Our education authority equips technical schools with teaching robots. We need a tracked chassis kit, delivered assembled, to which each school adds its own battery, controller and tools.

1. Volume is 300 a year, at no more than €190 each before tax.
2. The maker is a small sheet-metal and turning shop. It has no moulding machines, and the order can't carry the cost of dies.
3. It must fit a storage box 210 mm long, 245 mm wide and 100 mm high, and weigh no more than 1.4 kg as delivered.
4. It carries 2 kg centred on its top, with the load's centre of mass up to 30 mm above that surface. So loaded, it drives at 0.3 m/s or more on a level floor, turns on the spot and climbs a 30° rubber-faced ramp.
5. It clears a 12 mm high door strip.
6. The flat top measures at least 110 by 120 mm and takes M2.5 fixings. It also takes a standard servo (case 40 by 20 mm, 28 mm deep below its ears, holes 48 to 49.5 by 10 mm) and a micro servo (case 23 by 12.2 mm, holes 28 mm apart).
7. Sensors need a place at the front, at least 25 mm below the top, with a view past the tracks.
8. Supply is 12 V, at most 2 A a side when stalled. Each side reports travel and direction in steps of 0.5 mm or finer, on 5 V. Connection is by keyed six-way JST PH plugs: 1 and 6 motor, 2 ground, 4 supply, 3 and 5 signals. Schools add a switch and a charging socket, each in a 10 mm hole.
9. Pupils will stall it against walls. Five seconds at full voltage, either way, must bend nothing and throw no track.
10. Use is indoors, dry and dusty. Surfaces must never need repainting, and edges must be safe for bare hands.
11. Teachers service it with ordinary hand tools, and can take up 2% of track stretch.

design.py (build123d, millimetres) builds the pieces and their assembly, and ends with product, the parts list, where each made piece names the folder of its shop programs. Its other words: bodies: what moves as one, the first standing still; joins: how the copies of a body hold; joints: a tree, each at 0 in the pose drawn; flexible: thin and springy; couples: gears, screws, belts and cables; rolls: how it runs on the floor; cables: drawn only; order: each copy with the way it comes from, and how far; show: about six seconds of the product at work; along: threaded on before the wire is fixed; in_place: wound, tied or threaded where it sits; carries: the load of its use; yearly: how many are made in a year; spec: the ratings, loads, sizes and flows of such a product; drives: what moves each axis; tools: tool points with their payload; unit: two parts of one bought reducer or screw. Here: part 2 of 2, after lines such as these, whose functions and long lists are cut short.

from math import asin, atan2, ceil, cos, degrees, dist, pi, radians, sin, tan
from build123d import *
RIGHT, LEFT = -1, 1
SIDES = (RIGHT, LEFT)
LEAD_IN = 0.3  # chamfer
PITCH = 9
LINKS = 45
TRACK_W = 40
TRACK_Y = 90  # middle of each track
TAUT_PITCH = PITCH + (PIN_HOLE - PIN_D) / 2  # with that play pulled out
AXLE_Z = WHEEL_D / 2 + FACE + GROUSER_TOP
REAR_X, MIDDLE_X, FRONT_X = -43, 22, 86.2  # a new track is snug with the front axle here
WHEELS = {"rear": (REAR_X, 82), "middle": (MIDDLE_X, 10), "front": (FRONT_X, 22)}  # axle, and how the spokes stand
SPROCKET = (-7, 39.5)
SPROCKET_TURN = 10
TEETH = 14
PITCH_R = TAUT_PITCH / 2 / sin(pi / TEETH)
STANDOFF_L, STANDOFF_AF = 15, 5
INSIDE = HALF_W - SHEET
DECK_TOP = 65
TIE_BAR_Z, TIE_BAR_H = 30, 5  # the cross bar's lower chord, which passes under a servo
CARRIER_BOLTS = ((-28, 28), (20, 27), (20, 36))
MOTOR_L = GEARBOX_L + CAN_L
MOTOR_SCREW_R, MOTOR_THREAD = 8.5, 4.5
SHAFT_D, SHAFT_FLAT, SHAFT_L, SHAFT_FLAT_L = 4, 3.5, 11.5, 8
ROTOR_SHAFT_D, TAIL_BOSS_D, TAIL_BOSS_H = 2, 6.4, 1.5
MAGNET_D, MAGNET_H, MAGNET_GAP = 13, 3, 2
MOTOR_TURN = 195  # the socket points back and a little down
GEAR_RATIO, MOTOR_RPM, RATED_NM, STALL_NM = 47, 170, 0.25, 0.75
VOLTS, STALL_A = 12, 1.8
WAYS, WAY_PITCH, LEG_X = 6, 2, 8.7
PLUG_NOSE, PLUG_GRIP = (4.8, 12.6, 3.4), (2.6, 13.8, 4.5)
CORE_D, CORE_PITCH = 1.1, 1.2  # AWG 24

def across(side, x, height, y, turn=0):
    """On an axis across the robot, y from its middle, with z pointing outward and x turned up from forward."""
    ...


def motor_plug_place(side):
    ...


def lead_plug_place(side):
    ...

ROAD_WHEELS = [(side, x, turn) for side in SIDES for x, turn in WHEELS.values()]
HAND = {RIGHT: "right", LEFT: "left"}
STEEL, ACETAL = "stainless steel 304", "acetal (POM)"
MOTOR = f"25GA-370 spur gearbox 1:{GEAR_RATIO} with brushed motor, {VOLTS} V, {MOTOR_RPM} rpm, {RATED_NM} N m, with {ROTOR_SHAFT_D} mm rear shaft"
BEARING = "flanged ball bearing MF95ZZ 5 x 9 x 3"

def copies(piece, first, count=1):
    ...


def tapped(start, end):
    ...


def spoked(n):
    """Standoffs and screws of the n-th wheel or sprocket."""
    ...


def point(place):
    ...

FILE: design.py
def lead(side):
    """The six cores of one motor's ribbon, way 1 first: out of its socket, forward between the motors' tails, under the cross bar and round a loop to the same ways of the free plug."""
    start, end = (Plane(place(side) * Pos(PLUG_GRIP[0], 0, 0)) for place in (motor_plug_place, lead_plug_place))
    x, low = end.origin.X, AXLE_Z + TIE_BAR_Z - 5.5
    on_edge, flat = Vector(0, 0, -side), Vector(0, -side, 0)
    # place, heading, the direction from way 1 to way 6, and the cores' spacing
    way = [(start.origin, start.x_dir, start.y_dir, WAY_PITCH),
           (Vector(-30, side * 5.2, AXLE_Z + 33), Vector(0, -side, -0.1), start.y_dir, 1.5),
           (Vector(-24, side * 2, AXLE_Z + 31), Vector(1, 0, -0.3), on_edge, CORE_PITCH),
           (Vector(x - 10, side * 2, low), Vector(1, 0, 0), on_edge, CORE_PITCH),
           (Vector(x, -14, low), Vector(0, -1, 0), on_edge, CORE_PITCH),
           (Vector(x, -44, AXLE_Z + 32), Vector(0, -1, 0.2), on_edge, CORE_PITCH),
           (Vector(x, -53, AXLE_Z + 40), Vector(0, 0, 1), flat, CORE_PITCH),
           (end.origin, -end.x_dir, end.y_dir, WAY_PITCH)]
    colours = ["grey plastic"] * (WAYS - 2) + ["blue plastic", "white plastic"]
    return [{"d": CORE_D, "finish": colour, "through": [["frame", list(at + side_by_side * (k - (WAYS - 1) / 2) * spacing), list(heading.normalized())] for at, heading, side_by_side, spacing in way]}
            for k, colour in enumerate(colours)]


WHEEL_NAMES = [f"{HAND[side]} {name} wheel" for side in SIDES for name in WHEELS]
ACROSS, UP = [0, 1, 0], [0, 0, 1]
DRIVES = [(k + 1, side, f"{HAND[side]} sprocket", f"{HAND[side]} rotor") for k, side in enumerate(SIDES)]


def outward(side):
    return [0, side, 0]


def put(names, way, travel):
    return {"put": [names] if isinstance(names, str) else names, "from": way, "travel": travel}


def welding():
    """The side frames close on the tabs of the three cross members, and the deck drops over theirs; TIG welds at every tab."""
    return [{"put": ["Side frame-1"]}, put(["Rear plate-1", "Shelf-1", "Cross bar-1"], outward(LEFT), 10), put("Side frame-2", outward(LEFT), 10), put("Deck-1", UP, 10)]


def motor_steps(n, side):
    inward = outward(-side)
    exit_way = [cos(radians(MOTOR_TURN)), 0, sin(radians(MOTOR_TURN))]
    return [{"group": f"encoder {n}", "steps": [{"put": [f"Encoder board-{n}"]}, put(f"Encoder socket-{n}", inward, 10)]},
            {"group": f"motor {n}", "steps": [{"put": [f"{part}-{n}" for part in ("Gear motor", "Motor shaft", "Motor rotor", "Motor band")]}, put(f"Insulator-{n}", inward, 15),
                                              put(f"@encoder {n}", inward, 15), put(f"Encoder magnet-{n}", inward, 10), put(f"Lead plug-{n}", exit_way, 10)]},
            {"put": [f"@motor {n}"], "path": [[0, -side * (SHAFT_L + LEAD_IN), 0], [0, 0, -70]]},
            put(copies("Motor screw", 2 * n - 1, 2), outward(side), 10)]


def wheel_steps(k, side):
    out, inward, inner, outer = outward(side), outward(-side), 2 * k + 1, 2 * k + 2
    return [{"group": f"outer disc {k + 1}", "steps": [{"put": [f"Wheel disc-{outer}"]}, put([f"Bearing inner ring-{outer}", f"Bearing outer ring-{outer}"], inward, 10)]},
            {"group": WHEEL_NAMES[k], "steps": [{"put": [f"Wheel disc-{inner}"]}, put([f"Bearing inner ring-{inner}", f"Bearing outer ring-{inner}"], out, 10),
                                                put(copies("Standoff", 3 * k + 1, 3), out, 10), put(copies("Disc screw", 6 * k + 1, 3), inward, 15),
                                                put(f"Axle-{k + 1}", inward, 30), put(f"Bearing sleeve-{k + 1}", out, 25), put(f"@outer disc {k + 1}", out, 10),
                                                put(copies("Disc screw", 6 * k + 4, 3), out, 15), put(f"Hub cap-{k + 1}", out, 10), put(f"Cap screw-{k + 1}", out, 15)]}]


def carrier_steps(n, side):
    """The wheels go on the loose carrier, where a straight driver reaches the axle screws; the unit then rises into the frame and is screwed on from outside."""
    out, inward, wheels = outward(side), outward(-side), range((n - 1) * len(WHEELS), n * len(WHEELS))
    screws = copies("Carrier screw", (n - 1) * len(CARRIER_BOLTS) + 1, len(CARRIER_BOLTS))
    axles = [step for k in wheels for step in (put("@" + WHEEL_NAMES[k], out, 20), put(f"Axle screw-{k + 1}", inward, 15))]
    axles.insert(-1, put(f"Washer-{n}", inward, 10))
    return [*[step for k in wheels for step in wheel_steps(k, side)],
            {"group": f"carrier {n}", "steps": [{"put": [f"Carrier-{n}"]}, put(f"Foot stop-{n}", out, 10), *axles]},
            put(f"@carrier {n}", [0, 0, -1], 40), put(screws, out, 15)]


def sprocket_steps(n, side):
    k, out = len(ROAD_WHEELS) + n - 1, outward(side)
    radial = [cos(radians(SPROCKET_TURN)), 0, sin(radians(SPROCKET_TURN))]
    return [put(f"Drive hub-{n}", out, 15), put(f"Set screw-{n}", radial, 8),
            {"group": f"sprocket {n}", "steps": [{"put": [f"Sprocket disc-{2 * n - 1}"]}, put(copies("Standoff", 3 * k + 1, 3), out, 10), put(copies("Disc screw", 6 * k + 1, 3), outward(-side), 15),
                                                 put(f"Sprocket spacer-{n}", out, 20), put(f"Sprocket disc-{2 * n}", out, 10), put(copies("Disc screw", 6 * k + 4, 3), out, 15)]},
            put(f"@sprocket {n}", out, 30), put(f"Hub cap-{k + 1}", out, 10), put(f"Cap screw-{k + 1}", out, 15)]


def drive(right, left, seconds):
    turns = {f"{HAND[side]} sprocket": 360 * run / (TEETH * TAUT_PITCH) for side, run in zip(SIDES, (right, left))}
    return {"move": {"roll": (right + left) / 2, **turns}, "seconds": seconds}


product = {
    "name": "Tracked robot chassis kit",
    "yearly": 300,
    "pieces": {
        "Deck": {"folder": "deck", "material": STEEL, "finish": "stainless steel"},
        "Side frame": {"folder": "side_frame", "material": STEEL, "finish": "stainless steel"},
        "Rear plate": {"folder": "rear_plate", "material": STEEL, "finish": "stainless steel"},
        "Shelf": {"folder": "shelf", "material": STEEL, "finish": "stainless steel"},
        "Cross bar": {"folder": "cross_bar", "material": STEEL, "finish": "stainless steel"},
        "Carrier": {"folder": "carrier", "material": STEEL, "finish": "stainless steel"},
        "Foot stop": {"folder": "foot_stop", "material": STEEL, "finish": "stainless steel"},
        "Wheel disc": {"folder": "wheel_disc", "material": STEEL, "finish": "stainless steel"},
        "Sprocket disc": {"folder": "sprocket_disc", "material": STEEL, "finish": "stainless steel"},
        "Axle": {"folder": "axle", "material": "stainless steel 303", "finish": "stainless steel"},
        "Bearing sleeve": {"folder": "bearing_sleeve", "material": "aluminium 6061-T6", "finish": "black anodised aluminium"},
        "Sprocket spacer": {"folder": "sprocket_spacer", "material": "aluminium 6061-T6", "finish": "black anodised aluminium"},
        "Drive hub": {"folder": "drive_hub", "material": "brass C360", "finish": "brass"},
        "Hub cap": {"folder": "hub_cap", "material": "aluminium 6061-T6", "finish": "#2f4fb5 anodised aluminium"},
        "Insulator": {"folder": "insulator", "material": ACETAL, "finish": "black plastic"},
        "Encoder board": {"folder": "encoder_board", "material": "FR4", "finish": "green"},
        "Track": {"bought": f"track chain for 1:16 model tanks, {TRACK_W} wide, {LINKS} plastic links of pitch {PITCH} on steel pins", "material": "PA6", "finish": "#2a2b2e plastic", "grams": 58},
        "Gear motor": {"bought": MOTOR, "material": "steel", "finish": "zinc steel", "grams": 66, "threads": [tapped([0, y, 0], [0, y, -MOTOR_THREAD]) for y in (-MOTOR_SCREW_R, MOTOR_SCREW_R)]},
        "Motor shaft": {"bought": MOTOR, "material": "steel", "finish": "steel", "grams": 4},
        "Motor rotor": {"bought": MOTOR, "material": "steel", "finish": "copper", "grams": 21},
        "Motor band": {"bought": MOTOR, "material": "PA6", "finish": "black plastic", "grams": 2},
        "Encoder magnet": {"bought": f"six-pole encoder magnet {MAGNET_D} x {MAGNET_H}, nylon-bonded ferrite, press fit on a {ROTOR_SHAFT_D} mm shaft", "material": "PA6", "finish": "black plastic", "grams": 1.5},
        "Encoder socket": {"bought": "JST PH socket S6B-PH-K, 6 ways, 2 A", "material": "PA6", "finish": "white plastic", "grams": 0.4},
        "Lead plug": {"bought": "JST PH plug PHR-6, 6 ways, 2 A, keyed", "material": "PA6", "finish": "white plastic", "grams": 0.3},
        "Cable tie": {"bought": "cable tie 2.5 x 100, nylon, 80 N", "material": "pa66", "finish": "black plastic", "grams": 0.3, "flexible": True},
        "Bearing inner ring": {"bought": BEARING, "material": "steel", "finish": "steel", "grams": 0.25},
        "Bearing outer ring": {"bought": BEARING, "material": "steel", "finish": "steel", "grams": 0.45},
        "Standoff": {"bought": f"hexagon standoff M3 x {STANDOFF_L}, female-female, {STANDOFF_AF} across flats, brass", "material": "brass", "finish": "brass", "grams": 2,
                     "threads": [tapped([0, 0, z], [0, 0, STANDOFF_L / 2]) for z in (0, STANDOFF_L)]},
        "Disc screw": {"bought": "ISO4762 M3x8", "finish": "blackened steel"},
        "Axle screw": {"bought": "ISO4762 M4x12", "finish": "blackened steel"},
        "Cap screw": {"bought": "ISO4762 M3x8", "finish": "blackened steel"},
        "Carrier screw": {"bought": "ISO7380 M3x6", "finish": "blackened steel"},
        "Motor screw": {"bought": "ISO7380 M3x5", "finish": "blackened steel"},
        "Set screw": {"bought": "ISO4026 M3x4", "finish": "blackened steel"},
        "Washer": {"bought": "ISO7089 M4"},
    },
    "bodies": {
        "frame": ["Deck-1"],
        **{name: [*copies("Wheel disc", 2 * k + 1, 2), *copies("Bearing outer ring", 2 * k + 1, 2), *spoked(k)] for k, name in enumerate(WHEEL_NAMES)},
        **{sprocket: [f"Motor shaft-{n}", f"Drive hub-{n}", f"Set screw-{n}", *copies("Sprocket disc", 2 * n - 1, 2), f"Sprocket spacer-{n}", *spoked(n + 5), f"Hub cap-{n + 6}", f"Cap screw-{n + 6}"] for n, _, sprocket, _ in DRIVES},
        **{rotor: [f"Motor rotor-{n}", f"Encoder magnet-{n}"] for n, _, _, rotor in DRIVES},
    },
    # Every screw in a tapped hole gets medium threadlocker; the M4 axle screws are tightened to 2.5 N m against the foot stop at the front and a spanner on the axle's foot elsewhere, the carrier screws to 1 and the hubs' set screws to 0.5
    "joins": [
        # TIG: each tab is fused into its notch from outside, so no bead stands where a carrier or screw seats; a 10 mm stitch under each front corner of the deck ties the cheek to it
        *[[plate, f"Side frame-{n}", "weld"] for plate in ("Deck-1", "Rear plate-1", "Shelf-1", "Cross bar-1") for n in (1, 2)],
        *[[f"Foot stop-{n}", f"Carrier-{n}", "weld"] for n in (1, 2)],  # along its top and ends, clear of the axle's foot
        *[[f"Bearing outer ring-{k}", f"Wheel disc-{k}", "glue"] for k in range(1, 2 * len(ROAD_WHEELS) + 1)],  # medium retaining compound; the flanges keep them in
        *[[f"Encoder board-{n}", f"{part}-{n}", "solder"] for n in (1, 2) for part in ("Gear motor", "Encoder socket")],
        *[[f"Encoder magnet-{n}", f"Motor rotor-{n}", "press"] for n in (1, 2)],
        *[[f"Lead plug-{n}", f"Encoder socket-{n}", "press"] for n in (1, 2)],  # a friction lock that is unplugged by hand
        *[["Cable tie-1", f"Lead plug-{n}", "tie"] for n in (3, 4)],  # for shipping: the owner cuts it, and ties the leads there once they are plugged in
    ],
    "joints": [
        *[{"name": sprocket, "type": "hinge", "on": "frame", "moves": sprocket, "at": point(across(side, *SPROCKET, INSIDE)), "axis": ACROSS} for _, side, sprocket, _ in DRIVES],
        *[{"name": rotor, "type": "hinge", "on": "frame", "moves": rotor, "at": point(across(side, *SPROCKET, INSIDE - MOTOR_L)), "axis": ACROSS} for _, side, _, rotor in DRIVES],
        *[{"name": name, "type": "hinge", "on": "frame", "moves": name, "at": point(across(side, x, 0, TRACK_Y)), "axis": ACROSS} for name, (side, x, _) in zip(WHEEL_NAMES, ROAD_WHEELS)],
    ],
    "couples": [
        *[{"follows": rotor, "drive": sprocket, "ratio": GEAR_RATIO, "between": [f"Motor rotor-{n}", f"Motor shaft-{n}"], "unit": True} for n, _, sprocket, rotor in DRIVES],
        *[{"follows": WHEEL_NAMES[k], "drive": sprocket, "between": [f"Wheel disc-{2 * k + 2 - k % 2}", f"Sprocket disc-{2 * n - k % 2}"], "belt": f"Track-{n}"}
          for n, _, sprocket, _ in DRIVES for k in range(3 * n - 3, 3 * n)],
    ],
    "rolls": {"along": [1, 0, 0], "wheels": []},
    "drives": [{"joint": sprocket, "by": [f"Gear motor-{n}", f"Motor shaft-{n}"], "rated": RATED_NM, "peak": STALL_NM, "speed": MOTOR_RPM * 6, "brake": False} for n, _, sprocket, _ in DRIVES],
    "tools": [{"on": "Deck-1", "at": [28, 0, AXLE_Z + DECK_TOP], "payload_kg": 2}],
    "carries": [{"on": ["Deck-1"], "newtons": 20}],
    # The kit has no battery, switch or controller: its wiring ends in two keyed plugs, tied to the cross bar under the deck.
    # Motor rail: 12 V from the owner's battery through fuse, main switch (which stops both drives) and a two-channel H-bridge; 1.8 A a motor at stall.
    # Encoder rail: 5 V from the owner's controller, 11 mA a board.
    # Each motor has one six-core AWG 24 ribbon on JST PH plugs (2 A), wired way for way: 1 and 6 from its bridge channel to the motor, 4 and 2 the
    # encoder's supply and ground, 3 and 5 its channels A and B to two counter inputs. There is no brake: the bridge shorts the motor.
    "cables": [core for side in SIDES for core in lead(side)],
    "order": [
        *welding(),
        *[step for n, side, _, _ in DRIVES for step in motor_steps(n, side)],
        *[step for n, side, _, _ in DRIVES for step in carrier_steps(n, side) + sprocket_steps(n, side)],
        put("Lead plug-3", UP, 8), put("Lead plug-4", [1, 0, 0], 20), {"put": ["Cable tie-1"], "in_place": "tied"},
        *[{"put": [f"Track-{n}"], "in_place": "wound"} for n in (1, 2)],  # laid round the wheels and closed snug with its last pin; the owner takes up wear at the front axle
    ],
    "show": [drive(200, 200, 2), drive(120, 280, 1.5), drive(0, 0, 2.5)],
    "spec": {"size": [190, 220, 87], "grams": 1200, "volts": VOLTS,
             "loads": [*[{"joint": sprocket, "newton_metres": STALL_NM} for _, _, sprocket, _ in DRIVES],
                       # a drive stalled in reverse pulls on both runs round the front wheel
                       {"on": "Axle-3", "newtons": ceil(2000 * STALL_NM / PITCH_R), "way": [-1, 0, 0], "at": point(across(RIGHT, FRONT_X, 0, TRACK_Y))}]},
}
